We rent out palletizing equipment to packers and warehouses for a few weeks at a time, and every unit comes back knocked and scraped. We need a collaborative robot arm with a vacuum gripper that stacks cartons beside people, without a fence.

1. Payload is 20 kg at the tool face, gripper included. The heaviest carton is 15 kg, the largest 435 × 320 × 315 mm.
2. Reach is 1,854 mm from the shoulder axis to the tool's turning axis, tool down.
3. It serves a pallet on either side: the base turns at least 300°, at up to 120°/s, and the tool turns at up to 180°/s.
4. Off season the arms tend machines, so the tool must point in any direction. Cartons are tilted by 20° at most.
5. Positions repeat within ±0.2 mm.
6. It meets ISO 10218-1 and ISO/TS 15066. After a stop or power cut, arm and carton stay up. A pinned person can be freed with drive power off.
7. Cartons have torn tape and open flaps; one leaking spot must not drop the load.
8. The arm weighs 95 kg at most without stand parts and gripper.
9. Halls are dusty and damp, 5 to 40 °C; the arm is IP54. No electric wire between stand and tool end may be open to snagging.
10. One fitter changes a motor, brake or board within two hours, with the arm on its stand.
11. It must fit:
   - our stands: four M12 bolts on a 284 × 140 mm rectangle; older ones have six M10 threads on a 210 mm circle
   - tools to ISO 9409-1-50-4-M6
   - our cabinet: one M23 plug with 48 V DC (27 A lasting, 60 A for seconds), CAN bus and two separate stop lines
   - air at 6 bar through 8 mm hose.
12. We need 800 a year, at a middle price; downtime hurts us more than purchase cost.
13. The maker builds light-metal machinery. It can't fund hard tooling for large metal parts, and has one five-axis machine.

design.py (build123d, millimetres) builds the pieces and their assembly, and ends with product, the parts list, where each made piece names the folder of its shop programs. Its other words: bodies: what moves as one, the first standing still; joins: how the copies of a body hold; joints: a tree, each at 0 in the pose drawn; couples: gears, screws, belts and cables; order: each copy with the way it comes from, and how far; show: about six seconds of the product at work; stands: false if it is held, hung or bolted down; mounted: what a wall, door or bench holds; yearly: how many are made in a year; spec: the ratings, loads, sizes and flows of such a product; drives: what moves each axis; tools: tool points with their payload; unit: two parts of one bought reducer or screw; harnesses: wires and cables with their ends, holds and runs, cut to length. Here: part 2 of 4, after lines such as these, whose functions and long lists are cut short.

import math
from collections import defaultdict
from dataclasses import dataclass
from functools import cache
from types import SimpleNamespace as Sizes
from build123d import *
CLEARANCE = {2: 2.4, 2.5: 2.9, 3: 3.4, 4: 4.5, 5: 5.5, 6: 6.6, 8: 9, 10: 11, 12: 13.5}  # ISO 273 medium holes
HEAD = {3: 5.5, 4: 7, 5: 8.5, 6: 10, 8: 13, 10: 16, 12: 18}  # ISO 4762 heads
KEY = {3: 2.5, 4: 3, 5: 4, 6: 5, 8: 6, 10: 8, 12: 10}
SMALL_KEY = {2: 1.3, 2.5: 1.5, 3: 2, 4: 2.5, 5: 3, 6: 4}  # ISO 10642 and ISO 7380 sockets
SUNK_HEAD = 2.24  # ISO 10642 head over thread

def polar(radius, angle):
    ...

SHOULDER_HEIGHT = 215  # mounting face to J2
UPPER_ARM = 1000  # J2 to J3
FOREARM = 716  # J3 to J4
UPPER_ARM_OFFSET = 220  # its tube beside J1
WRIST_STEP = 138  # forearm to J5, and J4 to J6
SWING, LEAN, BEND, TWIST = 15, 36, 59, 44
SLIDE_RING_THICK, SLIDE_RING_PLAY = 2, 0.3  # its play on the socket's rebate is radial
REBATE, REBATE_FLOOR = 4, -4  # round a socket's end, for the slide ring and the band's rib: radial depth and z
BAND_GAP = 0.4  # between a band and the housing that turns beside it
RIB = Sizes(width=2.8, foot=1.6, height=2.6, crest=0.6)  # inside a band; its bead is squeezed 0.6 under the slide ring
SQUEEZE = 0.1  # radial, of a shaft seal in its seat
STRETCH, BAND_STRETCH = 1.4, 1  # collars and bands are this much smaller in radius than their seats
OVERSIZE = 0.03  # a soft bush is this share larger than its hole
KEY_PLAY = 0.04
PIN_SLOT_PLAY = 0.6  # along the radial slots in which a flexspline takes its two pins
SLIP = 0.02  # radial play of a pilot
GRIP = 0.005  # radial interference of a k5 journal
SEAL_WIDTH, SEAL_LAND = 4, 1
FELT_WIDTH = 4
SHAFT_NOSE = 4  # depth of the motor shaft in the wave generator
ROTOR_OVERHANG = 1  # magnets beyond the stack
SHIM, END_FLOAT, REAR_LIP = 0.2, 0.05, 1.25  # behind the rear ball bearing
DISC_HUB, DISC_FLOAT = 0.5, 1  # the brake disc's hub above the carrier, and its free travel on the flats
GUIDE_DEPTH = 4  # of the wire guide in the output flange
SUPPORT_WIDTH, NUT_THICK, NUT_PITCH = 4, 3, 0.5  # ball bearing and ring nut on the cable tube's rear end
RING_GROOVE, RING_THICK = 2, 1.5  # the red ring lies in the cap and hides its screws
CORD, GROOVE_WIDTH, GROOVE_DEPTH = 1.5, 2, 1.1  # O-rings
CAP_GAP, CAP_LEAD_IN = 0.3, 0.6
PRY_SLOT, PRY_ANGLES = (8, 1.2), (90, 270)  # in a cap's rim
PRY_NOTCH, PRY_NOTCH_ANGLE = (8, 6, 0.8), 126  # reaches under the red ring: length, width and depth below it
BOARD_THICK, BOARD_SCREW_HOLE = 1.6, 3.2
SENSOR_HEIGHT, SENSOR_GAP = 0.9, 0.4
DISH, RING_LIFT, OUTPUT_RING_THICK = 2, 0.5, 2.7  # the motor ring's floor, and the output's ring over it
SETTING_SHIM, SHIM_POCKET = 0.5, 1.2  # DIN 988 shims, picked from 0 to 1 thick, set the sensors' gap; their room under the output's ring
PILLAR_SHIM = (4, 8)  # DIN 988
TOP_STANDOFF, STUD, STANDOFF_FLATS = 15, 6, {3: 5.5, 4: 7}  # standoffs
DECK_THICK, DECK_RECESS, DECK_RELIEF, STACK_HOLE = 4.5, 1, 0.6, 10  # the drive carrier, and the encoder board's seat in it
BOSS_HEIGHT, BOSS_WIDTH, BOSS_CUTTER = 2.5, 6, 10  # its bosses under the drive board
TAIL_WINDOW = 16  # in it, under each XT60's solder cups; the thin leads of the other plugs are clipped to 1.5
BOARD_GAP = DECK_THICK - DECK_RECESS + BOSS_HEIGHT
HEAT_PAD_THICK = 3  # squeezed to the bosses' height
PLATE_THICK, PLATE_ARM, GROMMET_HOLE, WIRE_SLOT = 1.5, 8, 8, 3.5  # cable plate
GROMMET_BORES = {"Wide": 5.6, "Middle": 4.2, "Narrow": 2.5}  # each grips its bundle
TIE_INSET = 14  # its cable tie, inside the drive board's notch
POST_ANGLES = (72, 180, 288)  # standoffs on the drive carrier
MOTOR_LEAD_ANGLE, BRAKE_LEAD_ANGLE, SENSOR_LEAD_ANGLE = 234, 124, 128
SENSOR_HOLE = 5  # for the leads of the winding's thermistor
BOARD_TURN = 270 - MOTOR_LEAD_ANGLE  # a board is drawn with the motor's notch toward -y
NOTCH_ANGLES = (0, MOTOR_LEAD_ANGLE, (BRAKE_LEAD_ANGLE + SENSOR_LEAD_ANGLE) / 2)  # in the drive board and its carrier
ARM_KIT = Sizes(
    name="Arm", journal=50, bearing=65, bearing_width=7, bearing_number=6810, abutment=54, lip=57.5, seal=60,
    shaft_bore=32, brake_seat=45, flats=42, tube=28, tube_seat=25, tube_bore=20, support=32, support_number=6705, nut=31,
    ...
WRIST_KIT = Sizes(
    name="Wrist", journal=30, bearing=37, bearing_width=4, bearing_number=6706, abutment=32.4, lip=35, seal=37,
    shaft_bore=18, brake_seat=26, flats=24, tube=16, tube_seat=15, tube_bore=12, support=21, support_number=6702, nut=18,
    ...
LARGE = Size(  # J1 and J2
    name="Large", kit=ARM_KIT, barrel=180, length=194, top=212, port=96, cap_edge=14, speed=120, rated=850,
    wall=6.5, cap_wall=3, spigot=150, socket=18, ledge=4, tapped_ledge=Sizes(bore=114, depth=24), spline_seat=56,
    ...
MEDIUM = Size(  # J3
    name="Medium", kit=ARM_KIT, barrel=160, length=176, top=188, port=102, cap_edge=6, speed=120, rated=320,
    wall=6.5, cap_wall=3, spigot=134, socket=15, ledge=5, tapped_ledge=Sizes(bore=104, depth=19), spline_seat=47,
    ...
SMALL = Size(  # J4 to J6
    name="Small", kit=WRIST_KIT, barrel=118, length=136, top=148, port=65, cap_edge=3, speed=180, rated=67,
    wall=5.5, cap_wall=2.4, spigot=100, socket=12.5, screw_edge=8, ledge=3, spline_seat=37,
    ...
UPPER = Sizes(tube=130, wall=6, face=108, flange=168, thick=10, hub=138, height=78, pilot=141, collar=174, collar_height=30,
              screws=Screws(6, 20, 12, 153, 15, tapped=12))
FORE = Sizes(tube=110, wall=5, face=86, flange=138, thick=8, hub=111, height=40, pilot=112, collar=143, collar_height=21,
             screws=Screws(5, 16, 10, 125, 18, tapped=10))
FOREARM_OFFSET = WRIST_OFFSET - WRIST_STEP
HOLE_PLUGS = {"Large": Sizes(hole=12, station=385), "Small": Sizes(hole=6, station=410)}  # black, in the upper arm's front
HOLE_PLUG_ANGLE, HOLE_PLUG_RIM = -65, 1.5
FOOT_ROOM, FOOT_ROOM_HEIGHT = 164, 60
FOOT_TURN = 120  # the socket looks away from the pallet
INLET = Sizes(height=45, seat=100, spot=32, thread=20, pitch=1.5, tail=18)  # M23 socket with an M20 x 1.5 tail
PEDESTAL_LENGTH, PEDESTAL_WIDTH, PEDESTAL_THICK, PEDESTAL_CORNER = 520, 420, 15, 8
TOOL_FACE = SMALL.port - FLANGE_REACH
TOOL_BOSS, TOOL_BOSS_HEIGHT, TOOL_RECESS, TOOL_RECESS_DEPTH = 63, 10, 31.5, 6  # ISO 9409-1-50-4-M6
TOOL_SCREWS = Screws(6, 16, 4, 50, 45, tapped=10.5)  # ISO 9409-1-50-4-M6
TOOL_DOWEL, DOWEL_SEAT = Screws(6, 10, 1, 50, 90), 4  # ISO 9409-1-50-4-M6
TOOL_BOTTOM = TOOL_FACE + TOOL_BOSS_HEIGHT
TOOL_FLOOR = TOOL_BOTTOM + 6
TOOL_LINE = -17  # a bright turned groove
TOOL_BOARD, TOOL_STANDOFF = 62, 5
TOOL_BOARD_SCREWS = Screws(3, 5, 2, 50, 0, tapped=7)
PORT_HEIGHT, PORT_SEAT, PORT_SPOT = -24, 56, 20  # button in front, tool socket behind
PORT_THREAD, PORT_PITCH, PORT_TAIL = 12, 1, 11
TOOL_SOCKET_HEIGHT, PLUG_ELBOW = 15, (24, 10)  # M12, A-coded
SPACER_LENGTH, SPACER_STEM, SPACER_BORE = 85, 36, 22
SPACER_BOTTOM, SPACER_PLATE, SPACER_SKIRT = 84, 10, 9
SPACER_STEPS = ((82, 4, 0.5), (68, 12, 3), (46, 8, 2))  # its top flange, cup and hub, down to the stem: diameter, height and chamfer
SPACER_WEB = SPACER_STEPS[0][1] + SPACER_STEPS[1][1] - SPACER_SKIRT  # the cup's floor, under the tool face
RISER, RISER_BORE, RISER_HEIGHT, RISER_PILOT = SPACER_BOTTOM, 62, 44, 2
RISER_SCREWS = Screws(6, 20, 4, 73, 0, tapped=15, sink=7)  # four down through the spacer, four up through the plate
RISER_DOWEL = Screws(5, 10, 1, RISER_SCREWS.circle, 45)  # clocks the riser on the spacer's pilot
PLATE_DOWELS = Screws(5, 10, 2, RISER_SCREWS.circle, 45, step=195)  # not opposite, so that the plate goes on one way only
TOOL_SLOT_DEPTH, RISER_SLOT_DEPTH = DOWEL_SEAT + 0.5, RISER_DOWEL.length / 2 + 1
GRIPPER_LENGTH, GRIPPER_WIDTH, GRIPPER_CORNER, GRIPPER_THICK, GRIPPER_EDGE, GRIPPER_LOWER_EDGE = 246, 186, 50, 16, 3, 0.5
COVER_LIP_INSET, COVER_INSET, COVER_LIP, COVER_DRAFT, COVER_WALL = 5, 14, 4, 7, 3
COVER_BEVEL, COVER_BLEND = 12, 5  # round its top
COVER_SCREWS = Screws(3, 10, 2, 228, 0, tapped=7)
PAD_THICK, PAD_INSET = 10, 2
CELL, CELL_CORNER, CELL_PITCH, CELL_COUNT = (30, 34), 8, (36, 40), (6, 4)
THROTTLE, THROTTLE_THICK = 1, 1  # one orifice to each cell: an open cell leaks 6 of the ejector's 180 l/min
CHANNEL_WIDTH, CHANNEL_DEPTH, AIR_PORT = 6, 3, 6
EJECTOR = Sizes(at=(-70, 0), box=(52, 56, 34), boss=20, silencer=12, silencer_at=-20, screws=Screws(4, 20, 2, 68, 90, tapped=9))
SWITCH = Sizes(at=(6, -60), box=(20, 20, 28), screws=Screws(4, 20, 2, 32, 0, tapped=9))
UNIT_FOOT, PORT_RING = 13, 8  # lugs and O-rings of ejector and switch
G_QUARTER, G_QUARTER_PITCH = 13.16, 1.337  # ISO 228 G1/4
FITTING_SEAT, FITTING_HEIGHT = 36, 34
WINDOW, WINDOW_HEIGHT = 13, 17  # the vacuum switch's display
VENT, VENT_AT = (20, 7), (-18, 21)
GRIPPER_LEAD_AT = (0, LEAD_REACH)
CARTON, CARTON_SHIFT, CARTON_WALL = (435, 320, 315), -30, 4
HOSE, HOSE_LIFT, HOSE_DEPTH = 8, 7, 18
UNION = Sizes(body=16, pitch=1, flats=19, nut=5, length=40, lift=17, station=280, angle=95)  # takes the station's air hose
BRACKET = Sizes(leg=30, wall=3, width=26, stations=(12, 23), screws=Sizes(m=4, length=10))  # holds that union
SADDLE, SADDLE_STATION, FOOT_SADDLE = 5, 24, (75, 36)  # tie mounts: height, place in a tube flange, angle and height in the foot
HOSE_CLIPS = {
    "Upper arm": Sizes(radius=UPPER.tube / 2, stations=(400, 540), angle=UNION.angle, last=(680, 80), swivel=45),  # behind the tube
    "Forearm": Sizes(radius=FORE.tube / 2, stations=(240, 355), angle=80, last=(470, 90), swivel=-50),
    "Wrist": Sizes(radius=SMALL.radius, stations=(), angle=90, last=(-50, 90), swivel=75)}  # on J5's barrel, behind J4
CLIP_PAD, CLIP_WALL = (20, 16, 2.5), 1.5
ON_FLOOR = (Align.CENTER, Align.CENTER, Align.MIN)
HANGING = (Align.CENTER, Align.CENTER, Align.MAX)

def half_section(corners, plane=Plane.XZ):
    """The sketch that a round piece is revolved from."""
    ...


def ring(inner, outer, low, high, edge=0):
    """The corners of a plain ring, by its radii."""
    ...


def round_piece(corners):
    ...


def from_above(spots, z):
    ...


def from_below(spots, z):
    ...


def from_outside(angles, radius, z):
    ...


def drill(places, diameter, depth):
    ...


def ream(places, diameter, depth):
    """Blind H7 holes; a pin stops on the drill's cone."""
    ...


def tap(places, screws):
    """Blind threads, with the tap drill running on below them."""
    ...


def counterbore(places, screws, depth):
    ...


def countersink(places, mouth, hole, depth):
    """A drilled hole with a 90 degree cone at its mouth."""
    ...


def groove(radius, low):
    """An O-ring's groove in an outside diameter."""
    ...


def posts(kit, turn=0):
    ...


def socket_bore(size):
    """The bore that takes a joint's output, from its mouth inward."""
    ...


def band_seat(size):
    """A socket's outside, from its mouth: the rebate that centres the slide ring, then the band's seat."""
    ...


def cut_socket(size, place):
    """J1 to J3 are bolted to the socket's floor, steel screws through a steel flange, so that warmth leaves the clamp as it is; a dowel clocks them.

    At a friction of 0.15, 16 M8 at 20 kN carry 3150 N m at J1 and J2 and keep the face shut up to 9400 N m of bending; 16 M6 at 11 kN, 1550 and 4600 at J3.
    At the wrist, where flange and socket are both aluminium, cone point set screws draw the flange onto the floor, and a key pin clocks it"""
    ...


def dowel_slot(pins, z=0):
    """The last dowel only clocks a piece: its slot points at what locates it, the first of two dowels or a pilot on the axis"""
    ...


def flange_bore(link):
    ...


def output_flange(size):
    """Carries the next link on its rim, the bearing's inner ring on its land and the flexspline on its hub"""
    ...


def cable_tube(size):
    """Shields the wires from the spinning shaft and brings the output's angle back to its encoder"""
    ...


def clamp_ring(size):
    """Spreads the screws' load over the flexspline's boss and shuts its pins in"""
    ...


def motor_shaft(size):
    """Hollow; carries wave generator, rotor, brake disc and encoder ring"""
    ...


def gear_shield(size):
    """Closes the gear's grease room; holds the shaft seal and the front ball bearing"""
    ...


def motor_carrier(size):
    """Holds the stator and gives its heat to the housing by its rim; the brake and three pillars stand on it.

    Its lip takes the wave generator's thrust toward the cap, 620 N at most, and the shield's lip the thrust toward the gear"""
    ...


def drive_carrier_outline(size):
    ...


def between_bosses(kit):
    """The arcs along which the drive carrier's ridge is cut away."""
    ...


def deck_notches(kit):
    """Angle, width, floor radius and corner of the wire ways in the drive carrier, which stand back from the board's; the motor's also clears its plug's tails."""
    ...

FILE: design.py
def deck_windows(size):
    """Place and diameter of the holes for the stacking connector and under the trunk's power plugs."""
    kit = size.kit
    holes = [((-kit.stack_circle / 2, 0), STACK_HOLE), *((plug_spot(kit, ref), TAIL_WINDOW) for ref in kit.windows)]
    return [(on_boards([spot], size.deck_top)[0], hole) for spot, hole in holes]


def on_boards(spots, z):
    """Places in the joint's frame, from spots on its boards."""
    return [Rot(0, 0, -BOARD_TURN) * place for place in from_above(spots, z)]


def drive_carrier(size):
    """Centred in the housing, it holds the encoder board and the cable tube's bearing, and cools the drive's bridge through a pad"""
    kit, screws = size.kit, size.deck_screws
    with BuildPart() as deck:
        revolve(half_section(drive_carrier_outline(size)), Axis.Z)
        with BuildSketch(Plane.XY.offset(size.deck_top)):
            for arc in between_bosses(kit):
                SlotArc(arc, BOSS_CUTTER)
        extrude(amount=BOSS_HEIGHT, mode=Mode.SUBTRACT)
        with BuildSketch(Plane.XY.offset(size.deck)):
            for angle, width, floor, corner in deck_notches(kit):
                with Locations(polar(size.radius, angle)):
                    RectangleRounded(2 * (size.radius - floor), width, corner, rotation=angle)
        extrude(amount=DECK_THICK, mode=Mode.SUBTRACT)
        countersink(from_above(screws.spots, size.deck_top), SUNK_HEAD * screws.m, CLEARANCE[screws.m], DECK_THICK)
        drill(from_above(posts(kit), size.drive_board), 3, DECK_THICK + BOSS_HEIGHT)
        drill(on_boards(kit.reader_screws.spots, size.deck_top), kit.reader_screws.m, DECK_THICK)
        for place, hole in deck_windows(size):
            drill([place], hole, DECK_THICK)
    return deck.part


def cable_plate(kit):
    """Three arms on the standoffs hold the grommet over the hollow shaft, and the wires enter by a slot; a fourth takes a cable tie"""
    tip = kit.notch / 2 - TIE_INSET + 4
    with BuildPart() as plate:
        with BuildSketch():
            Circle(GROMMET_HOLE + 3)
            for angle in POST_ANGLES:
                with Locations(polar(kit.post_circle / 4, angle)):
                    SlotCenterToCenter(kit.post_circle / 2, PLATE_ARM, rotation=angle)
            Rectangle(tip, PLATE_ARM / 2, align=(Align.MIN, Align.CENTER))
            with Locations((tip, 0)):
                SlotOverall(PLATE_ARM, 3, rotation=90)
            Circle(GROMMET_HOLE / 2, mode=Mode.SUBTRACT)
            with Locations(polar(GROMMET_HOLE, MOTOR_LEAD_ANGLE)):
                Rectangle(2 * GROMMET_HOLE, WIRE_SLOT, rotation=MOTOR_LEAD_ANGLE, mode=Mode.SUBTRACT)
            with Locations(*posts(kit)):
                Circle(CLEARANCE[3] / 2, mode=Mode.SUBTRACT)
        extrude(amount=PLATE_THICK)
    return plate.part


def slide_ring(size):
    """The seam's face seal: centred on the socket's rebate, it turns with the band, which presses it on the housing's greased front face"""
    return round_piece(ring(size.seat - REBATE + SLIDE_RING_PLAY, size.seat, 0, SLIDE_RING_THICK))


def band_inside(size):
    """From the band's foot up to the crest of its rib, as moulded: the stretch carries the bead out to the middle of the slide ring."""
    bore, bead = size.seat - BAND_STRETCH, size.seat - BAND_STRETCH - REBATE / 2
    return [(bore, size.face), (bore, REBATE_FLOOR), (bore - RIB.width, REBATE_FLOOR), (bore - RIB.width, REBATE_FLOOR + RIB.foot),
            (bead - RIB.crest / 2, REBATE_FLOOR + RIB.height)]


def seam_band(size):
    """Stretched over the socket and the slide ring's rim; its rib lies on the rebate's floor and springs the ring. It is drawn as moulded"""
    inside = band_inside(size)
    (bore, _), *_, (tip, foot), (crest, top) = inside
    return round_piece([*inside, (crest + RIB.crest, top), (2 * crest + RIB.crest - tip, foot), (bore, foot), (bore, -BAND_GAP), (size.radius, -BAND_GAP),
                        (size.radius, size.face)])


def dish(size, inset):
    """The cap's outside, or with an inset its inside: a drafted skirt, a round edge, and the red ring's groove with its pry notch."""
    rim, top = size.radius - inset, size.top - inset
    inner, outer = size.kit.red_ring[0] / 2 - 0.1 - inset, size.kit.red_ring[1] / 2 + 0.1 + inset
    with BuildPart() as body:
        with BuildSketch(Plane.XY.offset(size.length + CAP_GAP)):
            Circle(rim)
        extrude(amount=top - size.length - CAP_GAP, taper=0.8)
        fillet(body.edges().group_by(Axis.Z)[-1], size.cap_edge - inset)
        revolve(half_section(ring(inner, outer, top - RING_GROOVE, top + 1)), Axis.Z, mode=Mode.SUBTRACT)
        if outer > rim:  # inside the small cap, the groove's back runs into the skirt
            fillet(body.edges().filter_by(GeomType.CIRCLE).group_by(Axis.Z)[1].sort_by(SortBy.RADIUS)[-1], size.cap_wall / 2)
        with BuildSketch(Plane.XY.offset(top)), Locations(polar(size.kit.red_ring[0] / 2 - 1, PRY_NOTCH_ANGLE)):
            RectangleRounded(PRY_NOTCH[0] + 2 * inset, PRY_NOTCH[1] + 2 * inset, 1 + inset, rotation=PRY_NOTCH_ANGLE)
        extrude(amount=-RING_GROOVE - PRY_NOTCH[2], mode=Mode.SUBTRACT)
    return body.part


def cap_room(size):
    mouth, rim = size.radius - size.cap_wall + CAP_LEAD_IN, size.length + CAP_GAP
    with BuildPart() as room:
        add(dish(size, size.cap_wall))
        with Locations((0, 0, rim)):
            Cone(mouth, mouth - 2 * CAP_LEAD_IN, 3 * CAP_LEAD_IN, align=ON_FLOOR)  # rides over the O-ring
        with BuildSketch(Plane.XY.offset(rim)):
            for angle in PRY_ANGLES:
                with Locations(polar(size.radius - size.cap_wall / 2, angle)):
                    Rectangle(2 * size.cap_wall, PRY_SLOT[0], rotation=angle)
        extrude(amount=PRY_SLOT[1])
        with Locations(*from_above(posts(size.kit), size.cap_boss)):  # bosses on the standoffs
            Cone(4.6, 4.9, size.top - size.cap_boss, align=ON_FLOOR, mode=Mode.SUBTRACT)
    return room.part


def cap(size):
    with BuildPart() as lid:
        add(dish(size, 0))
        add(cap_room(size), mode=Mode.SUBTRACT)
        drill(from_above(posts(size.kit), size.top), 6.2, size.top - size.cap_screw)
        drill(from_above(posts(size.kit), size.top), CLEARANCE[3], size.top - size.cap_boss)
    return lid.part


def red_ring(kit):
    inner, outer = (d / 2 for d in kit.red_ring)
    return round_piece([(inner, 0), (outer, 0), (outer, RING_THICK, 0.3), (inner, RING_THICK, 0.3)])


def drive_board(kit):
    """Round, with notches for the trunk's, the motor's and the brake's wires"""
    with BuildPart() as board:
        with BuildSketch():
            Circle(kit.board / 2)
            for angle, width in zip(NOTCH_ANGLES, kit.notch_widths):
                with Locations(polar(kit.board / 2, angle + BOARD_TURN)):
                    RectangleRounded(kit.board - kit.notch, width, 2, rotation=angle + BOARD_TURN, mode=Mode.SUBTRACT)
            Circle(kit.board_hole / 2, mode=Mode.SUBTRACT)
            with Locations(*posts(kit, BOARD_TURN)):
                Circle(BOARD_SCREW_HOLE / 2, mode=Mode.SUBTRACT)
        extrude(amount=BOARD_THICK)
    return board.part


def encoder_board(kit):
    """Screwed into the drive carrier's recess, it holds three sensors over the magnetic rings"""
    with BuildPart() as board:
        with BuildSketch():
            Circle(kit.reader / 2)
            Circle(kit.board_hole / 2, mode=Mode.SUBTRACT)
            with Locations(*kit.reader_screws.spots):
                Circle(BOARD_SCREW_HOLE / 2, mode=Mode.SUBTRACT)
        extrude(amount=BOARD_THICK)
    return board.part


def make_tool_board():
    with BuildPart() as board:
        Cylinder(TOOL_BOARD / 2, BOARD_THICK, align=ON_FLOOR)
        drill(from_above(TOOL_BOARD_SCREWS.spots, BOARD_THICK), BOARD_SCREW_HOLE, BOARD_THICK)
    return board.part


# ================================================================ tool end and gripper
def tool_body_outline():
    rim, boss, recess = SMALL.radius, TOOL_BOSS / 2 - SLIP, TOOL_RECESS / 2
    return [(recess, TOOL_FACE, 0.5), (boss, TOOL_FACE, 0.6), (boss, TOOL_BOTTOM), (rim, TOOL_BOTTOM, 3), (rim, SMALL.face), *reversed(band_seat(SMALL)),
            *socket_bore(SMALL)[:3], (SMALL.throat, SMALL.face), (SMALL.throat, TOOL_FLOOR), (0, TOOL_FLOOR),
            (0, TOOL_FACE + TOOL_RECESS_DEPTH), (recess, TOOL_FACE + TOOL_RECESS_DEPTH)]


def make_tool_body():
    with BuildPart() as body:
        revolve(half_section(tool_body_outline()), Axis.Z)
        cut_socket(SMALL, Pos())
        revolve(half_section(groove(SMALL.radius, TOOL_LINE)), Axis.Z, mode=Mode.SUBTRACT)
        tap(from_below(TOOL_SCREWS.spots, TOOL_FACE), TOOL_SCREWS)
        ream(from_below(TOOL_DOWEL.spots, TOOL_FACE), TOOL_DOWEL.m, TOOL_DOWEL.length - DOWEL_SEAT)
        tap(from_above(TOOL_BOARD_SCREWS.spots, TOOL_FLOOR), TOOL_BOARD_SCREWS)
        ports = from_outside([90, 270], SMALL.radius, PORT_HEIGHT)
        drill(ports, PORT_SPOT, SMALL.radius - PORT_SEAT)
        drill(ports, PORT_THREAD, SMALL.radius / 3)
    return body.part


def spacer_steps():
    """From the stem up to the top flange: each step's radius, the heights of its lower and upper face, and its chamfer."""
    steps, high = [], SPACER_LENGTH + SPACER_SKIRT
    for diameter, height, edge in SPACER_STEPS:
        steps.insert(0, (diameter / 2, high - height, high, edge))
        high -= height
    return steps


def spacer_waist():
    """The outline between the rims of both flanges, from below."""
    steps = spacer_steps()
    corners = [corner for radius, low, high, edge in steps for corner in ((radius, low, edge), (radius, high))]
    return [(SPACER_BOTTOM / 2, SPACER_PLATE, 0.5), (SPACER_STEM / 2, SPACER_PLATE), (SPACER_STEM / 2, steps[0][1]), *corners[:-1]]


def spacer_outline(waist):
    bore, pilot, (rim, _, top, edge) = SPACER_BORE / 2, RISER_BORE / 2 - SLIP, spacer_steps()[-1]
    return [(bore, -RISER_PILOT), (pilot, -RISER_PILOT, 0.5), (pilot, 0), (SPACER_BOTTOM / 2, 0, 0.5), *waist,
            (rim, top, edge), (TOOL_BOSS / 2, top, 0.5), (TOOL_BOSS / 2, SPACER_LENGTH), (bore, SPACER_LENGTH)]


def make_spacer():
    with BuildPart() as spool:
        revolve(half_section(spacer_outline(spacer_waist())), Axis.Z)
        drill(from_above(TOOL_SCREWS.spots, SPACER_LENGTH), CLEARANCE[TOOL_SCREWS.m], SPACER_WEB)
        extrude(dowel_slot(TOOL_DOWEL, SPACER_LENGTH), -TOOL_SLOT_DEPTH, mode=Mode.SUBTRACT)
        drill(from_above(RISER_SCREWS.spots, SPACER_PLATE), CLEARANCE[RISER_SCREWS.m], SPACER_PLATE)
        extrude(dowel_slot(RISER_DOWEL), RISER_SLOT_DEPTH, mode=Mode.SUBTRACT)
        # Ways for a straight driver: to the tool screws from below, past the hub, and to the riser's from above.
        drill(from_below(TOOL_SCREWS.spots, -RISER_PILOT), HEAD[TOOL_SCREWS.m] + 0.5, RISER_PILOT + SPACER_LENGTH - SPACER_WEB)
        drill(from_above(RISER_SCREWS.spots, SPACER_LENGTH + SPACER_SKIRT), CLEARANCE[RISER_SCREWS.m], SPACER_SKIRT + SPACER_WEB)
    return spool.part


def riser_outline():
    return ring(RISER_BORE / 2, RISER / 2, 0, RISER_HEIGHT, 0.5)


def make_gripper_riser():
    """Carries the load from the plate to the spacer, past the plastic cover"""
    with BuildPart() as riser:
        revolve(half_section(riser_outline()), Axis.Z)
        tap(from_above(RISER_SCREWS.spots, RISER_HEIGHT) + from_below(RISER_SCREWS.spots, 0), RISER_SCREWS)
        ream(from_above(RISER_DOWEL.spots, RISER_HEIGHT), RISER_DOWEL.m, RISER_DOWEL.length / 2)
        ream(from_below(PLATE_DOWELS.spots[:1], 0), PLATE_DOWELS.m, RISER_SLOT_DEPTH)
        extrude(dowel_slot(PLATE_DOWELS), RISER_SLOT_DEPTH, mode=Mode.SUBTRACT)
    return riser.part


def gripper_outline(inset, z=0):
    with BuildSketch(Plane.XY.offset(z)) as outline:
        RectangleRounded(GRIPPER_LENGTH - 2 * inset, GRIPPER_WIDTH - 2 * inset, GRIPPER_CORNER - inset)
    return outline.sketch


def channels():
    """Vacuum channels under the plate, end to end: one over each row of cells, one across under the ejector."""
    reach = CELL_PITCH[0] * (CELL_COUNT[0] - 1) / 2
    rows = [CELL_PITCH[1] * (k - (CELL_COUNT[1] - 1) / 2) for k in range(CELL_COUNT[1])]
    return [((-reach, y), (reach, y)) for y in rows] + [((-reach, rows[0]), (-reach, rows[-1])), ((-reach, 0), EJECTOR.at)]


def unit_screws(unit):
    return [(unit.at[0] + x, unit.at[1] + y) for x, y in unit.screws.spots]


def make_gripper_plate():
    with BuildPart() as plate:
        extrude(gripper_outline(0), -GRIPPER_THICK)
        chamfer(plate.edges().group_by(Axis.Z)[-1], GRIPPER_EDGE)
        chamfer(plate.edges().group_by(Axis.Z)[0], GRIPPER_LOWER_EDGE)
        with BuildSketch(Plane.XY.offset(-GRIPPER_THICK)):
            for start, end in channels():
                SlotCenterPoint((Vector(start) + Vector(end)) / 2, end, CHANNEL_WIDTH)
        extrude(amount=CHANNEL_DEPTH, mode=Mode.SUBTRACT)
        drill(from_above([EJECTOR.at, SWITCH.at], 0), AIR_PORT - 1, GRIPPER_THICK)
        counterbore(from_below(RISER_SCREWS.spots, -GRIPPER_THICK), RISER_SCREWS, GRIPPER_THICK)
        ream(from_above(PLATE_DOWELS.spots, 0), PLATE_DOWELS.m, PLATE_DOWELS.length / 2)
        tap(from_above(COVER_SCREWS.spots, 0), COVER_SCREWS)
        for unit in (EJECTOR, SWITCH):
            tap(from_above(unit_screws(unit), 0), unit.screws)
    return plate.part


def make_throttle_sheet():
    """Shuts the channels and feeds each cell through its own orifice; it backs the pad and is peeled off and renewed with it"""
    with BuildPart() as sheet:
        with BuildSketch():
            add(gripper_outline(PAD_INSET))
            with GridLocations(*CELL_PITCH, *CELL_COUNT):
                Circle(THROTTLE / 2, mode=Mode.SUBTRACT)
        extrude(amount=THROTTLE_THICK)
    return sheet.part


def make_suction_pad():
    with BuildPart() as pad:
        with BuildSketch():
            add(gripper_outline(PAD_INSET))
            with GridLocations(*CELL_PITCH, *CELL_COUNT):
                RectangleRounded(*CELL, CELL_CORNER, mode=Mode.SUBTRACT)
        extrude(amount=PAD_THICK)
    return pad.part


def cover_body(inset):
    """The cover's hood, or with an inset the room in it."""
    height = RISER_HEIGHT - 0.2 - inset
    lean = height * math.tan(math.radians(COVER_DRAFT))
    with BuildPart() as hood:
        loft([gripper_outline(COVER_INSET + inset).face(), gripper_outline(COVER_INSET + inset + lean, height).face()], ruled=True)
        chamfer(hood.edges().group_by(Axis.Z)[-1], COVER_BEVEL - inset / 2)
        fillet(hood.edges().filter_by(Plane.XY).filter_by_position(Axis.Z, 1, RISER_HEIGHT), COVER_BLEND - inset)
    return hood.part


def cover_windows():
    """The display's window and the vent, through the front wall."""
    with BuildPart() as windows:
        with BuildSketch(Plane.XZ.offset(GRIPPER_WIDTH / 4)):
            with Locations((SWITCH.at[0], WINDOW_HEIGHT)):
                RectangleRounded(WINDOW, WINDOW, 1.5)
            with Locations(VENT_AT):
                SlotOverall(*VENT)
        extrude(amount=GRIPPER_WIDTH / 2)
    return windows.part

def make_gripper_cover():
    silencer = (EJECTOR.at[0] + EJECTOR.silencer_at, 0)
    with BuildPart() as cover:
        extrude(gripper_outline(COVER_LIP_INSET), COVER_LIP, taper=COVER_DRAFT)
        add(cover_body(0))
        fillet(cover.faces().filter_by(Plane.XY).sort_by(Axis.Z)[1].inner_wires()[0].edges(), COVER_WALL / 2)
        add(cover_body(COVER_WALL), mode=Mode.SUBTRACT)
        add(cover_windows(), mode=Mode.SUBTRACT)
        with BuildSketch(Plane.XY.offset(RISER_HEIGHT - COVER_BEVEL)):
            for spot, hole in (((0, 0), RISER + 1), (EJECTOR.at, EJECTOR.boss + 1), (silencer, EJECTOR.silencer + 1), (GRIPPER_LEAD_AT, GROMMET_HOLE)):
                with Locations(spot):
                    Circle(hole / 2)
        extrude(amount=COVER_BEVEL, mode=Mode.SUBTRACT)
        drill(from_above(COVER_SCREWS.spots, COVER_LIP), CLEARANCE[COVER_SCREWS.m], COVER_LIP)
    return cover.part


def bracket_screws(x):
    return [place for z in BRACKET.stations for place in from_outside([0], x, z)]


def make_air_inlet_bracket():
    """A length of angle, screwed to the back of the upper arm"""
    with BuildPart() as bracket:
        Box(BRACKET.wall, BRACKET.width, BRACKET.leg, align=(Align.MIN, Align.CENTER, Align.MIN))
        Box(BRACKET.leg, BRACKET.width, BRACKET.wall, align=(Align.MIN, Align.CENTER, Align.MIN))
        drill([Pos(UNION.lift, 0, BRACKET.wall)], UNION.body + 0.5, BRACKET.wall)
        drill(bracket_screws(BRACKET.wall), CLEARANCE[BRACKET.screws.m], BRACKET.wall)
    return bracket.part


# ================================================================ bought units of a joint
def roller_track(size):
    """The crossed rollers' circle, half their diagonal, and the middle of the rings."""
    return size.roller.pitch / 2, 0.7 * size.roller.roller, size.roller.width / 2


def roller_outer_ring(size):
    (pitch, half, middle), outer, width = roller_track(size), size.roller.outer / 2, size.roller.width
    lip = pitch + 0.25
    with BuildPart() as race:
        revolve(half_section([(lip, 0), (outer, 0, 0.8), (outer, width, 0.8), (lip, width), (lip, middle + half), (lip + half, middle), (lip, middle - half)]), Axis.Z)
        counterbore(from_below(size.outer_screws.spots, 0), size.outer_screws, width)
    return race.part


def roller_inner_ring(size):
    """The row of rollers is one ridge on this ring"""
    (pitch, half, middle), bore, width = roller_track(size), size.roller.bore / 2, size.roller.width
    lip = pitch - 0.25
    with BuildPart() as race:
        revolve(half_section([(bore, 0, 0.8), (lip, 0), (lip, middle - half), (pitch, middle - half), (pitch + half, middle), (pitch, middle + half),
                              (lip, middle + half), (lip, width), (bore, width, 0.8)]), Axis.Z)
        if size.bolted:
            counterbore(from_above(size.inner_screws.spots, width), size.inner_screws, width)
        else:
            drill(from_below(size.inner_screws.spots, 0), size.inner_screws.m, width)
    return race.part


def circular_spline(size):
    """The fine teeth are smooth faces"""
    gear = size.gear
    with BuildPart() as spline:
        revolve(half_section(ring(gear.pitch / 2 + 0.1, gear.outer / 2, size.spline_seat, size.gear_end, 0.6)), Axis.Z)
        drill(from_above(size.gear_screws.spots, size.gear_end), CLEARANCE[size.gear_screws.m], gear.width)
    return spline.part


def flexspline(size):
    """The flange's pilot centres it, and two pins in radial slots key it.

    Its screws carry the gear's peak by friction alone: on the bare steel hub at J1 to J3, and on a friction shim at the wrist."""
    gear, low, mouth = size.gear, size.boss_seat, size.gear_end - 1
    teeth, boss, bore = gear.pitch / 2 - 0.2, gear.boss / 2, gear.bore / 2
    with BuildPart() as cup:
        revolve(half_section([(bore, low, 0.5), (boss, low), (boss, low + 1), (teeth - 0.5, low + 1, 3), (teeth - 0.5, size.spline_seat - 1),
                              (teeth, size.spline_seat), (teeth, mouth), (teeth - 1.3, mouth), (teeth - 1.3, low + 1.8, 2.5), (boss, low + 1.8),
                              (boss, low + gear.boss_height), (bore, low + gear.boss_height)]), Axis.Z)
        drill(from_below(size.cup_screws.spots, low), CLEARANCE[size.cup_screws.m], gear.boss_height)
        with BuildSketch(Plane.XY.offset(low)), PolarLocations(size.cup_pins.circle / 2, size.cup_pins.count, size.cup_pins.start):
            SlotCenterToCenter(PIN_SLOT_PLAY, size.cup_pins.m + KEY_PLAY)
        extrude(amount=gear.boss_height, mode=Mode.SUBTRACT)
    return cup.part


def friction_shim(size):
    """A steel foil whose diamond grit bites into the flange's hub and the flexspline's boss"""
    with BuildPart() as foil:
        with BuildSketch():
            Circle(size.roller.bore / 2 - 0.5)
            Circle(size.gear.bore / 2 + 0.1, mode=Mode.SUBTRACT)
            for holes in (size.cup_screws, size.cup_pins):
                with Locations(*holes.spots):
                    Circle(CLEARANCE[holes.m] / 2, mode=Mode.SUBTRACT)
        extrude(amount=size.friction_shim)
    return foil.part


def wave_generator(size):
    """The oval cam with its flexible ball bearing, drawn round"""
    kit, low, high, nose = size.kit, size.spline_seat, size.gear_end - 1, size.gear_end - SHAFT_NOSE
    outer, track, ball = size.gear.pitch / 2 - 1.7, 0.41 * size.gear.pitch, 0.07 * size.gear.pitch
    with BuildPart() as cam:
        revolve(half_section([(kit.shaft_bore / 2, low, 0.5), (outer, low, 0.5), (outer, high, 0.5), (kit.journal / 2 + SLIP, high, 0.4),
                              (kit.journal / 2 + SLIP, nose), (kit.shaft_bore / 2, nose)]), Axis.Z)
        for z in (low, high - 2):  # the gap between the bearing's races
            revolve(half_section(ring(track - 0.4 * ball, track + 0.4 * ball, z, z + 2)), Axis.Z, mode=Mode.SUBTRACT)
        drill(from_below(size.cam_screws.spots, low), CLEARANCE[size.cam_screws.m], nose - low)
    return cam.part


def stator(size):
    motor = size.motor
    with BuildPart() as stack:
        revolve(half_section(ring(motor.gap / 2, motor.outer / 2, size.stack_start, size.stack_end, 0.3)), Axis.Z)
        with Locations((0, 0, size.stack_start)), PolarLocations(motor.gap / 2, motor.slots):
            Box(2.4, 1.2, motor.stack, align=ON_FLOOR, mode=Mode.SUBTRACT)  # slot mouths
    return stack.part


def windings(size):
    motor = size.motor
    inner, outer = motor.gap / 2 + 1.3, motor.outer / 2 - motor.rim
    with BuildPart() as coils:
        for low in (size.stack_start - motor.winding, size.stack_end):
            revolve(half_section(ring(inner, outer, low, low + motor.winding, 0.8)), Axis.Z)
        with Locations((0, 0, size.stack_start - motor.winding), (0, 0, size.stack_end + motor.winding)), PolarLocations((inner + outer) / 2, motor.slots):
            Box(outer - inner + 2, 1, motor.winding, mode=Mode.SUBTRACT)  # between the coils
    return coils.part


def rotor(size):
    motor, low, high = size.motor, size.stack_start - ROTOR_OVERHANG, size.stack_end + ROTOR_OVERHANG
    outer = motor.gap / 2 - 0.6
    with BuildPart() as magnets:
        revolve(half_section(ring(motor.bore / 2, outer, low, high, 0.4)), Axis.Z)
        with Locations((0, 0, low)), PolarLocations(outer, motor.poles):
            Box(4, 0.5, high - low, align=ON_FLOOR, mode=Mode.SUBTRACT)  # between the magnets
    return magnets.part


def ball_ring(bore, outer, width, inner):
    """A ring of a sealed ball bearing; the balls are one ridge on the inner ring"""
    track, ball = (bore + outer) / 4, (outer - bore) / 4
    radii = (bore / 2, track - 0.3 * ball) if inner else (track + 0.3 * ball, outer / 2)
    with BuildPart() as race:
        revolve(half_section(ring(*radii, 0, width, 0.3)), Axis.Z)
        with BuildSketch(Plane.XZ), Locations((track, width / 2)):
            RegularPolygon(ball / 2 if inner else ball / 2 + 0.08, 6)
        revolve(axis=Axis.Z, mode=Mode.ADD if inner else Mode.SUBTRACT)
    return race.part


def bearing_outer_ring(kit):
    return ball_ring(kit.journal, kit.bearing, kit.bearing_width, inner=False)


def bearing_inner_ring(kit):
    return ball_ring(kit.journal, kit.bearing, kit.bearing_width, inner=True)


def support_outer_ring(kit):
    return ball_ring(kit.tube_seat, kit.support, SUPPORT_WIDTH, inner=False)


def support_inner_ring(kit):
    return ball_ring(kit.tube_seat, kit.support, SUPPORT_WIDTH, inner=True)


def shim(kit):
    """Between the rear bearing's outer ring and the carrier's lip; its thickness is picked on the bench to give the end float."""
    return round_piece(ring(kit.lip / 2, kit.bearing / 2 - 0.1, 0, SHIM))


def make_pillar_shim():
    """One thickness under all three pillars: gauged from their tops to the motor's ring, and from the drive carrier's underside to the sensors."""
    return round_piece(ring(PILLAR_SHIM[0] / 2, PILLAR_SHIM[1] / 2, 0, SETTING_SHIM))


def ring_shim(kit):
    """Brings the output's ring level with the motor's, by a dial gauge, while both lie open. With the pillars' shims, each gap holds within 0.1."""
    return round_piece(ring(kit.tube_seat / 2, kit.ring_shim / 2, 0, SETTING_SHIM))


def support_abutment(kit):
    """The radius within which hub and nut touch only the inner ring."""
    return kit.tube_seat / 2 + 1.1


def ring_nut(kit):
    """Clamps the support bearing and the output's encoder ring on the cable tube's shoulder."""
    bore, nose, outer = kit.tube_seat / 2, support_abutment(kit), kit.nut / 2
    with BuildPart() as nut:
        revolve(half_section([(bore, 0), (nose, 0), (outer, 0.5), (outer, NUT_THICK), (bore, NUT_THICK)]), Axis.Z)
        with Locations((0, 0, NUT_THICK)):
            Box(kit.nut, 2, 1, align=HANGING, mode=Mode.SUBTRACT)  # for a tubular key
    return nut.part


def heat_pad(kit):
    with BuildPart() as pad:
        Box(*kit.heat_pad, HEAT_PAD_THICK, align=ON_FLOOR)
    return pad.part


def felt_ring(kit):
    """On the cable tube, in the wave generator's bore: it keeps the gear's grease from the encoders and the brake."""
    return round_piece(ring(kit.tube / 2, kit.felt / 2, 0, FELT_WIDTH))


def shaft_seal(kit):
    lip, outer = kit.journal / 2 - SQUEEZE, kit.seal / 2 + SQUEEZE
    return round_piece([(lip, 0.5), (lip + 1, 0.5), (lip + 1.5, SEAL_WIDTH - 1), (outer - 1, SEAL_WIDTH - 1), (outer - 1, 0), (outer, 0),
                        (outer, SEAL_WIDTH, 0.4), (lip + 0.6, SEAL_WIDTH), (lip, 1.5)])


def brake_disc_radius(size):
    return size.brake_screws.circle / 2 - size.brake_screws.m - 1


def brake_body(size):
    """Friction flange, armature and coil body; springs clamp the disc until the coil pulls the armature away."""
    low, high, outer = size.carrier_end, size.brake_end, size.brake.outer / 2
    bore, room = size.kit.brake_seat / 2 + 3.5, brake_disc_radius(size) + 0.6
    with BuildPart() as body:
        revolve(half_section([(bore, low), (outer, low), (outer, high, 0.6), (bore, high), (bore, low + 4.6), (room, low + 4.6), (room, low + 1.9), (bore, low + 1.9)]), Axis.Z)
        revolve(half_section(ring(outer - 0.6, outer, low + 6, low + 6.4)), Axis.Z, mode=Mode.SUBTRACT)  # the armature's air gap
        counterbore(from_above(size.brake_screws.spots, high), size.brake_screws, size.brake.height)
    return body.part


def brake_disc(size):
    kit, low = size.kit, size.carrier_end
    with BuildPart() as disc:
        revolve(half_section(ring(0, brake_disc_radius(size), low + 2, low + 4.5)), Axis.Z)
        revolve(half_section(ring(0, kit.brake_seat / 2 + 2.5, low + DISC_HUB, low + 9)), Axis.Z)
        with BuildSketch(Plane.XY.offset(low)):
            Circle(kit.brake_seat / 2)
            Rectangle(kit.flats, kit.journal, mode=Mode.INTERSECT)
        extrude(amount=size.brake.height, mode=Mode.SUBTRACT)
    return disc.part


def motor_encoder_ring(kit):
    """Screwed to the shaft's end and centred by its skirt; dished, so that its magnetic tracks lie level with those of the output's ring."""
    bore, skirt, recess, outer = kit.tube / 2 + 0.5, kit.brake_seat / 2, kit.output_code.outer / 2 + 1, kit.motor_code.outer / 2
    track, screws = DISH + RING_LIFT + OUTPUT_RING_THICK, kit.ring_screws
    with BuildPart() as disc:
        revolve(half_section([(bore, 0), (skirt, 0), (skirt, -1.5, 0.3), (skirt + 2, -1.5), (skirt + 2, 0), (outer, 0), (outer, track), (recess, track),
                              (recess, DISH), (bore, DISH)]), Axis.Z)
        countersink(from_above(screws.spots, DISH), SUNK_HEAD * screws.m, CLEARANCE[screws.m], DISH)
    return disc.part


def output_encoder_ring(kit):
    """Its hub stands on a shim, and reaches through the encoder board to the support bearing."""
    bore, pocket, hub, outer = kit.tube_seat / 2 + GRIP, kit.ring_shim / 2 + 0.5, support_abutment(kit), kit.output_code.outer / 2
    top = OUTPUT_RING_THICK + SENSOR_GAP + SENSOR_HEIGHT + BOARD_THICK + DECK_RELIEF
    return round_piece([(bore, SHIM_POCKET), (pocket, SHIM_POCKET), (pocket, 0), (outer, 0), (outer, OUTPUT_RING_THICK), (hub, OUTPUT_RING_THICK),
                        (hub, top), (bore, top)])


def o_ring(bore):
    with BuildPart() as cord:
        Torus((bore + CORD) / 2, CORD / 2)
    return cord.part


def hub_o_ring_bore(size):
    return round(size.roller.bore - 2 * GROOVE_DEPTH)


def cap_o_ring_bore(size):
    return math.floor(4 * (size.cap_seat - GROOVE_DEPTH) + 0.5) / 2


def hub_o_ring(size):
    return o_ring(hub_o_ring_bore(size))


def cap_o_ring(size):
    return o_ring(cap_o_ring_bore(size))


def make_standoff(m, length):
    """Hexagonal, male and female."""
    with BuildPart() as pillar:
        with BuildSketch():
            RegularPolygon(STANDOFF_FLATS[m] / 2, 6, major_radius=False, rotation=30)
        extrude(amount=length)
        Cylinder(m / 2, STUD, align=HANGING)
        drill([Pos(0, 0, length)], m, standoff_thread(length))
    return pillar.part


def standoff_thread(length):
    return min(STUD + 1, length - 1)


def grommet(bore, panel):
    neck, lip = GROMMET_HOLE / 2, GROMMET_HOLE / 2 + 0.4 * bore
    return round_piece([(bore / 2, -1.5), (lip, -1.5, 0.6), (lip, 0), (neck, 0), (neck, panel), (lip, panel), (lip, panel + 1.5, 0.6), (bore / 2, panel + 1.5)])


def make_wide_grommet():
    return grommet(GROMMET_BORES["Wide"], PLATE_THICK)


def make_middle_grommet():
    return grommet(GROMMET_BORES["Middle"], PLATE_THICK)


def make_narrow_grommet():
    return grommet(GROMMET_BORES["Narrow"], PLATE_THICK)


def make_cover_grommet():
    return grommet(5, COVER_WALL)


def make_stacking_header():
    with BuildPart() as header:
        Box(3.4, 5.1, 2, align=ON_FLOOR)
        with GridLocations(1.27, 1.27, 2, 4):
            Box(0.4, 0.4, BOARD_GAP - 1, align=ON_FLOOR)
    return header.part


def make_stacking_socket():
    with BuildPart() as socket:
        Box(3.4, 5.5, BOARD_GAP - 2.1, align=HANGING)
        with Locations((0, 0, -0.6)), GridLocations(1.27, 1.27, 2, 4):
            Box(0.45, 0.45, BOARD_GAP, align=HANGING, mode=Mode.SUBTRACT)
    return socket.part


# ================================================================ other bought parts
def panel_socket(thread, tail, flats, barrel, height):
    """A round socket: threaded tail below z = 0, hexagon, and the barrel that takes the plug."""
    with BuildPart() as socket:
        Cylinder(thread / 2, tail, align=HANGING)
        with BuildSketch():
            RegularPolygon(flats / 2, 6, major_radius=False)
        extrude(amount=height / 3)
        Cylinder(barrel / 2, height, align=ON_FLOOR)
        revolve(half_section(ring(barrel / 2 - 3.3, barrel / 2 - 1.5, height / 2, height)), Axis.Z, mode=Mode.SUBTRACT)
        drill(from_above([polar(barrel / 5, 45 * k) for k in range(8)], height), barrel / 12, height / 2)
    return socket.part


def make_base_socket():
    return panel_socket(INLET.thread, INLET.tail, 26, 23, 30)


def make_tool_socket():
    return panel_socket(PORT_THREAD, PORT_TAIL, 16, 15, TOOL_SOCKET_HEIGHT)


def make_tool_plug():
    """M12, angled; the cable leaves along +x."""
    with BuildPart() as plug:
        revolve(half_section([(4.4, -6), (6, -6), (6, 0), (7.5, 0), (7.5, 4), (6, 4), (6, PLUG_ELBOW[1] + 8, 2), (0, PLUG_ELBOW[1] + 8), (0, 0), (4.4, 0)]), Axis.Z)
        with Locations(Pos(0, 0, PLUG_ELBOW[1]) * Rot(0, 90, 0)):
            Cone(5.5, 4, PLUG_ELBOW[0], align=ON_FLOOR)
    return plug.part


def make_teach_button():
    return round_piece([(0, -PORT_TAIL), (PORT_THREAD / 2, -PORT_TAIL), (PORT_THREAD / 2, 0), (8, 0), (8, 2.5, 0.8), (5.5, 2.5), (5.5, 4, 0.6), (0, 4)])


def manifold_unit(unit):
    """A block with two lugs, sealed on the plate by an O-ring round its port."""
    with BuildPart() as block:
        Box(*unit.box, align=ON_FLOOR)
        fillet(block.edges().filter_by(Axis.Z), 3)
        with BuildSketch():
            SlotCenterToCenter(unit.screws.circle, 10, rotation=unit.screws.start)
        extrude(amount=UNIT_FOOT)
        drill(from_above(unit.screws.spots, UNIT_FOOT), CLEARANCE[unit.screws.m], UNIT_FOOT)
        drill(from_below([(0, 0)], 0), AIR_PORT, 12)
        drill(from_below([(0, 0)], 0), PORT_RING + 2 * CORD + 0.1, GROOVE_DEPTH + 0.1)
    return block.part


def make_ejector():
    with BuildPart() as ejector:
        add(manifold_unit(EJECTOR))
        revolve(half_section(ring(0, EJECTOR.boss / 2, EJECTOR.box[2], FITTING_SEAT)), Axis.Z)
        add(Pos(EJECTOR.silencer_at, 0) * round_piece(ring(0, EJECTOR.silencer / 2, EJECTOR.box[2] - 2, RISER_HEIGHT + 14, 1)))
        drill([Pos(0, 0, FITTING_SEAT)], G_QUARTER, 9)
        drill([Pos(0, 0, FITTING_SEAT)], AIR_PORT, FITTING_SEAT - 18)  # supply, then exhaust, nozzle and suction
        drill([Pos(EJECTOR.silencer_at, 0, RISER_HEIGHT + 14)], AIR_PORT, RISER_HEIGHT - 4)
        drill(from_outside([0], 0, 21), 3, -EJECTOR.silencer_at)
        drill([Pos(EJECTOR.silencer_at / 2, 0, 21)], 2.5, 13)
        drill(from_outside([0], 0, 9), 3, 2 - EJECTOR.silencer_at / 2)
    return ejector.part


def make_vacuum_switch():
    return manifold_unit(SWITCH)


def make_port_o_ring():
    return o_ring(PORT_RING)


def make_hose_fitting():
    """Its top turns on a ball bearing, so that J6 doesn't twist the hose; drawn as one piece"""
    with BuildPart() as fitting:
        revolve(half_section([(0, -7), (G_QUARTER / 2, -7), (G_QUARTER / 2, 0), (8.4, 0), (8.4, FITTING_HEIGHT - 4, 1), (6.5, FITTING_HEIGHT - 4),
                              (6.5, FITTING_HEIGHT - 2), (9.5, FITTING_HEIGHT - 2), (9.5, FITTING_HEIGHT), (0, FITTING_HEIGHT)]), Axis.Z)
        with BuildSketch():
            RegularPolygon(8.5, 6, major_radius=False)
        extrude(amount=5.5)
        drill([Pos(0, 0, FITTING_HEIGHT)], HOSE + 0.2, HOSE_DEPTH)
        drill([Pos(0, 0, FITTING_HEIGHT)], AIR_PORT, 2 * FITTING_HEIGHT)
    return fitting.part


def make_air_inlet():
    end, mouth = UNION.length / 2, HOSE / 2 + 0.1
    half = [(HOSE / 2 - 1, end - HOSE_DEPTH), (mouth, end - HOSE_DEPTH), (mouth, end), (UNION.body / 2, end, 1.5)]
    with BuildPart() as union:
        revolve(half_section([*half, *((r, -z, *edge) for r, z, *edge in reversed(half))]), Axis.Z)
        add(Pos(0, 0, -UNION.nut) * make_air_inlet_nut())  # its fixed hexagon
    return union.part


def make_air_inlet_nut():
    with BuildPart() as nut:
        with BuildSketch():
            RegularPolygon(UNION.flats / 2, 6, major_radius=False, rotation=30)
            Circle(UNION.body / 2, mode=Mode.SUBTRACT)
        extrude(amount=UNION.nut)
    return nut.part


def clip_eye(clips, swivelled):
    """The frame of a clip's eye, with z along the hose."""
    return Pos(clips.radius + HOSE_LIFT, 0) * Rot(clips.swivel * swivelled, 0, 0)


def hose_clip(clips, swivelled=False):
    """An eye on an adhesive pad that lies on a tube, whose axis is z; its latch is drawn shut and its swivel locked, as one piece"""
    width, length, thick = CLIP_PAD
    with BuildPart() as clip:
        with BuildSketch():
            with Locations((clips.radius, 0)):
                Rectangle(2 * thick, width)
            Circle(clips.radius, mode=Mode.SUBTRACT)
        extrude(amount=length / 2, both=True)
        with BuildSketch(Plane(clip_eye(clips, swivelled))):
            Circle(HOSE / 2 + CLIP_WALL)
            Circle(HOSE / 2, mode=Mode.SUBTRACT)
        extrude(amount=length / 2, both=True)
    return clip.part


def make_upper_arm_hose_clip():
    return hose_clip(HOSE_CLIPS["Upper arm"])


def make_forearm_hose_clip():
    return hose_clip(HOSE_CLIPS["Forearm"])


def make_upper_arm_swivel_clip():
    return hose_clip(HOSE_CLIPS["Upper arm"], swivelled=True)


def make_forearm_swivel_clip():
    return hose_clip(HOSE_CLIPS["Forearm"], swivelled=True)


def make_wrist_swivel_clip():
    return hose_clip(HOSE_CLIPS["Wrist"], swivelled=True)


def tie_mount(wall):
    """A bridge for a cable tie, stuck into a bore whose axis is z"""
    with BuildPart() as mount:
        with BuildSketch():
            with Locations((wall, 0)):
                Rectangle(2 * SADDLE, 14)
            Circle(wall, mode=Mode.INTERSECT)
        extrude(amount=9, both=True)
        with Locations((wall - SADDLE / 2, 0, 0)):
            Box(2, 14, 5, mode=Mode.SUBTRACT)
    return mount.part


def make_flat_tie_mount():
    """A flat bridge for a cable tie"""
    with BuildPart() as mount:
        Box(14, 18, SADDLE, align=ON_FLOOR)
        with Locations((0, 0, SADDLE / 2)):
            Box(14, 5, 2, mode=Mode.SUBTRACT)
    return mount.part


def make_foot_tie_mount():
    return tie_mount(FOOT_ROOM / 2)


def make_upper_arm_tie_mount():
    return tie_mount(flange_bore(UPPER))


def make_forearm_tie_mount():
    return tie_mount(flange_bore(FORE))


def make_forearm_tube_tie_mount():
    return tie_mount(FORE.tube / 2 - FORE.wall)


def wire_guide(kit):
    """A bell mouth ahead of the cable tube, as wide as its bore so that the plugs pass"""
    bore, seat = kit.tube_bore / 2, kit.tube_seat / 2 * (1 + OVERSIZE)
    return round_piece([(bore, -1.5, 1.2), (seat + 1.5, -1.5, 0.5), (seat + 1.5, 0), (seat, 0), (seat, GUIDE_DEPTH, 0.5), (bore, GUIDE_DEPTH)])


def lead_bush(hole):
    """Lines a hole for wires in the motor's carrier"""
    bore, seat = hole / 2 - 0.7, hole / 2 * (1 + OVERSIZE)
    return round_piece([(bore, -2.5), (seat, -2.5, 0.3), (seat, 0), (seat + 1, 0), (seat + 1, 1), (bore, 1, 0.7)])


def make_sensor_lead_bush():
    return lead_bush(SENSOR_HOLE)


def hole_plug(plug):
    seat, head = plug.hole / 2 * (1 + OVERSIZE), plug.hole / 2 + HOLE_PLUG_RIM
    return round_piece([(0, -UPPER.wall), (seat, -UPPER.wall, 0.6), (seat, 0), (head, 0), (head, HOLE_PLUG_RIM, 1), (0, HOLE_PLUG_RIM)])


def make_large_hole_plug():
    return hole_plug(HOLE_PLUGS["Large"])


def make_small_hole_plug():
    return hole_plug(HOLE_PLUGS["Small"])


def make_carton():
    with BuildPart() as carton:
        Box(*CARTON)
        Box(*(side - 2 * CARTON_WALL for side in CARTON), mode=Mode.SUBTRACT)
    return carton.part


def screw(head, m, length, key):
    """A screw from its head's outline, with a hexagon socket."""
    top = head[-1][1]
    with BuildPart() as part:
        revolve(half_section([(0, -length), (m / 2, -length), *head, (0, top)]), Axis.Z)
        with BuildSketch(Plane.XY.offset(top)):
            RegularPolygon(key / 2, 6, major_radius=False)
        extrude(amount=-0.55 * key, mode=Mode.SUBTRACT)
    return part.part


def make_cap_screw(m, length):
    return screw([(m / 2, 0), (HEAD[m] / 2, 0), (HEAD[m] / 2, m)], m, length, KEY[m])


def make_sunk_screw(m, length):
    return screw([(m / 2, (1 - SUNK_HEAD) * m / 2), (SUNK_HEAD * m / 2, 0)], m, length, SMALL_KEY[m])


def make_button_screw(m, length):
    return screw([(m / 2, 0), (0.95 * m, 0), (0.9 * m, 0.2 * m), (0.45 * m, 0.55 * m)], m, length, SMALL_KEY[m])


def make_set_screw(m, length):
    """ISO 4027, standing on its cone point."""
    with BuildPart() as part:
        revolve(half_section([(0, 0), (m / 8, 0), (m / 2, 3 * m / 8), (m / 2, length, m / 20), (0, length)]), Axis.Z)
        with BuildSketch(Plane.XY.offset(length)):
            RegularPolygon(m / 4, 6, major_radius=False)
        extrude(amount=-m / 2, mode=Mode.SUBTRACT)
    return part.part


def make_dowel(diameter, length):
    return round_piece(ring(0, diameter / 2, 0, length, diameter / 10))


# ================================================================ the joints' pieces, size by size
def make_large_output_flange():
    return output_flange(LARGE)


def make_large_cable_tube():
    return cable_tube(LARGE)


def make_large_clamp_ring():
    return clamp_ring(LARGE)


def make_large_motor_shaft():
    return motor_shaft(LARGE)


def make_large_gear_shield():
    return gear_shield(LARGE)


def make_large_motor_carrier():
    return motor_carrier(LARGE)


def make_large_drive_carrier():
    return drive_carrier(LARGE)


def make_large_slide_ring():
    return slide_ring(LARGE)


def make_large_seam_band():
    return seam_band(LARGE)


def make_large_cap():
    return cap(LARGE)


def make_large_roller_outer_ring():
    return roller_outer_ring(LARGE)


def make_large_roller_inner_ring():
    return roller_inner_ring(LARGE)


def make_large_circular_spline():
    return circular_spline(LARGE)


def make_large_flexspline():
    return flexspline(LARGE)


def make_large_wave_generator():
    return wave_generator(LARGE)


def make_large_stator():
    return stator(LARGE)


def make_large_windings():
    return windings(LARGE)


def make_large_rotor():
    return rotor(LARGE)


def make_large_brake_body():
    return brake_body(LARGE)


def make_large_brake_disc():
    return brake_disc(LARGE)


def make_large_hub_o_ring():
    return hub_o_ring(LARGE)


def make_large_cap_o_ring():
    return cap_o_ring(LARGE)


def make_medium_output_flange():
    return output_flange(MEDIUM)


def make_medium_cable_tube():
    return cable_tube(MEDIUM)


def make_medium_clamp_ring():
    return clamp_ring(MEDIUM)


def make_medium_motor_shaft():
    return motor_shaft(MEDIUM)


def make_medium_gear_shield():
    return gear_shield(MEDIUM)


def make_medium_motor_carrier():
    return motor_carrier(MEDIUM)


def make_medium_drive_carrier():
    return drive_carrier(MEDIUM)


def make_medium_slide_ring():
    return slide_ring(MEDIUM)


def make_medium_seam_band():
    return seam_band(MEDIUM)


def make_medium_cap():
    return cap(MEDIUM)


def make_medium_roller_outer_ring():
    return roller_outer_ring(MEDIUM)


def make_medium_roller_inner_ring():
    return roller_inner_ring(MEDIUM)


def make_medium_circular_spline():
    return circular_spline(MEDIUM)


def make_medium_flexspline():
    return flexspline(MEDIUM)


def make_medium_wave_generator():
    return wave_generator(MEDIUM)


def make_medium_stator():
    return stator(MEDIUM)


def make_medium_windings():
    return windings(MEDIUM)


def make_medium_rotor():
    return rotor(MEDIUM)


def make_medium_brake_body():
    return brake_body(MEDIUM)


def make_medium_brake_disc():
    return brake_disc(MEDIUM)


def make_medium_hub_o_ring():
    return hub_o_ring(MEDIUM)


def make_medium_cap_o_ring():
    return cap_o_ring(MEDIUM)


def make_small_output_flange():
    return output_flange(SMALL)


def make_small_cable_tube():
    return cable_tube(SMALL)


def make_small_clamp_ring():
    return clamp_ring(SMALL)


def make_small_motor_shaft():
    return motor_shaft(SMALL)


def make_small_gear_shield():
    return gear_shield(SMALL)


def make_small_motor_carrier():
    return motor_carrier(SMALL)


def make_small_drive_carrier():
    return drive_carrier(SMALL)


def make_small_slide_ring():
    return slide_ring(SMALL)


def make_small_seam_band():
    return seam_band(SMALL)


def make_small_cap():
    return cap(SMALL)


def make_small_roller_outer_ring():
    return roller_outer_ring(SMALL)


def make_small_roller_inner_ring():
    return roller_inner_ring(SMALL)


def make_small_circular_spline():
    return circular_spline(SMALL)


def make_small_flexspline():
    return flexspline(SMALL)


def make_small_friction_shim():
    return friction_shim(SMALL)


def make_small_wave_generator():
    return wave_generator(SMALL)


def make_small_stator():
    return stator(SMALL)


def make_small_windings():
    return windings(SMALL)


def make_small_rotor():
    return rotor(SMALL)


def make_small_brake_body():
    return brake_body(SMALL)


def make_small_brake_disc():
    return brake_disc(SMALL)


def make_small_hub_o_ring():
    return hub_o_ring(SMALL)


def make_small_cap_o_ring():
    return cap_o_ring(SMALL)


def make_arm_cable_plate():
    return cable_plate(ARM_KIT)


def make_arm_red_ring():
    return red_ring(ARM_KIT)


def make_arm_encoder_board():
    return encoder_board(ARM_KIT)


def make_arm_drive_board():
    return drive_board(ARM_KIT)


def make_arm_bearing_outer_ring():
    return bearing_outer_ring(ARM_KIT)


def make_arm_bearing_inner_ring():
    return bearing_inner_ring(ARM_KIT)


def make_arm_shim():
    return shim(ARM_KIT)


def make_arm_ring_shim():
    return ring_shim(ARM_KIT)


def make_arm_support_outer_ring():
    return support_outer_ring(ARM_KIT)


def make_arm_support_inner_ring():
    return support_inner_ring(ARM_KIT)


def make_arm_ring_nut():
    return ring_nut(ARM_KIT)


def make_arm_heat_pad():
    return heat_pad(ARM_KIT)


def make_arm_felt_ring():
    return felt_ring(ARM_KIT)


def make_arm_shaft_seal():
    return shaft_seal(ARM_KIT)


def make_arm_wire_guide():
    return wire_guide(ARM_KIT)


def make_arm_lead_bush():
    return lead_bush(ARM_KIT.lead_hole)


def make_arm_motor_encoder_ring():
    return motor_encoder_ring(ARM_KIT)


def make_arm_output_encoder_ring():
    return output_encoder_ring(ARM_KIT)


def make_wrist_cable_plate():
    return cable_plate(WRIST_KIT)


def make_wrist_red_ring():
    return red_ring(WRIST_KIT)


def make_wrist_encoder_board():
    return encoder_board(WRIST_KIT)


def make_wrist_drive_board():
    return drive_board(WRIST_KIT)


def make_wrist_bearing_outer_ring():
    return bearing_outer_ring(WRIST_KIT)


def make_wrist_bearing_inner_ring():
    return bearing_inner_ring(WRIST_KIT)


def make_wrist_shim():
    return shim(WRIST_KIT)


def make_wrist_ring_shim():
    return ring_shim(WRIST_KIT)


def make_wrist_support_outer_ring():
    return support_outer_ring(WRIST_KIT)


def make_wrist_support_inner_ring():
    return support_inner_ring(WRIST_KIT)


def make_wrist_ring_nut():
    return ring_nut(WRIST_KIT)


def make_wrist_heat_pad():
    return heat_pad(WRIST_KIT)


def make_wrist_felt_ring():
    return felt_ring(WRIST_KIT)


def make_wrist_shaft_seal():
    return shaft_seal(WRIST_KIT)


def make_wrist_wire_guide():
    return wire_guide(WRIST_KIT)


def make_wrist_lead_bush():
    return lead_bush(WRIST_KIT.lead_hole)


def make_wrist_motor_encoder_ring():
    return motor_encoder_ring(WRIST_KIT)


def make_wrist_output_encoder_ring():
    return output_encoder_ring(WRIST_KIT)

def frame(origin, x, z):
    return Plane(origin, x_dir=x, z_dir=z).location


PEDESTAL_FRAME = Rot(0, 0, -SWING)
FOOT_FRAME = PEDESTAL_FRAME * Pos(0, 0, PEDESTAL_THICK) * Rot(0, 0, FOOT_TURN)
UPPER_FRAME = Pos(-UPPER_ARM_OFFSET, 0, PEDESTAL_THICK + SHOULDER_HEIGHT) * Rot(LEAN, 0, 0)
FORE_FRAME = UPPER_FRAME * Pos(UPPER_ARM_OFFSET - FOREARM_OFFSET, 0, UPPER_ARM) * Rot(BEND, 0, 0)
LEVEL = 90 - LEAN - BEND  # J4 keeps J5 level
WRIST_FRAME = FORE_FRAME * Pos(-WRIST_STEP, 0, FOREARM) * Rot(LEVEL, 0, 0)
HAND_FRAME = WRIST_FRAME * Pos(0, 0, WRIST_STEP) * Rot(-90, 0, 0) * Pos(0, 0, -SMALL.port)
TOOL_FRAME = HAND_FRAME * Rot(0, 0, TWIST)
SPACER_FRAME = TOOL_FRAME * Pos(0, 0, TOOL_FACE - SPACER_LENGTH)
GRIPPER_FRAME = SPACER_FRAME * Pos(0, 0, -RISER_HEIGHT)
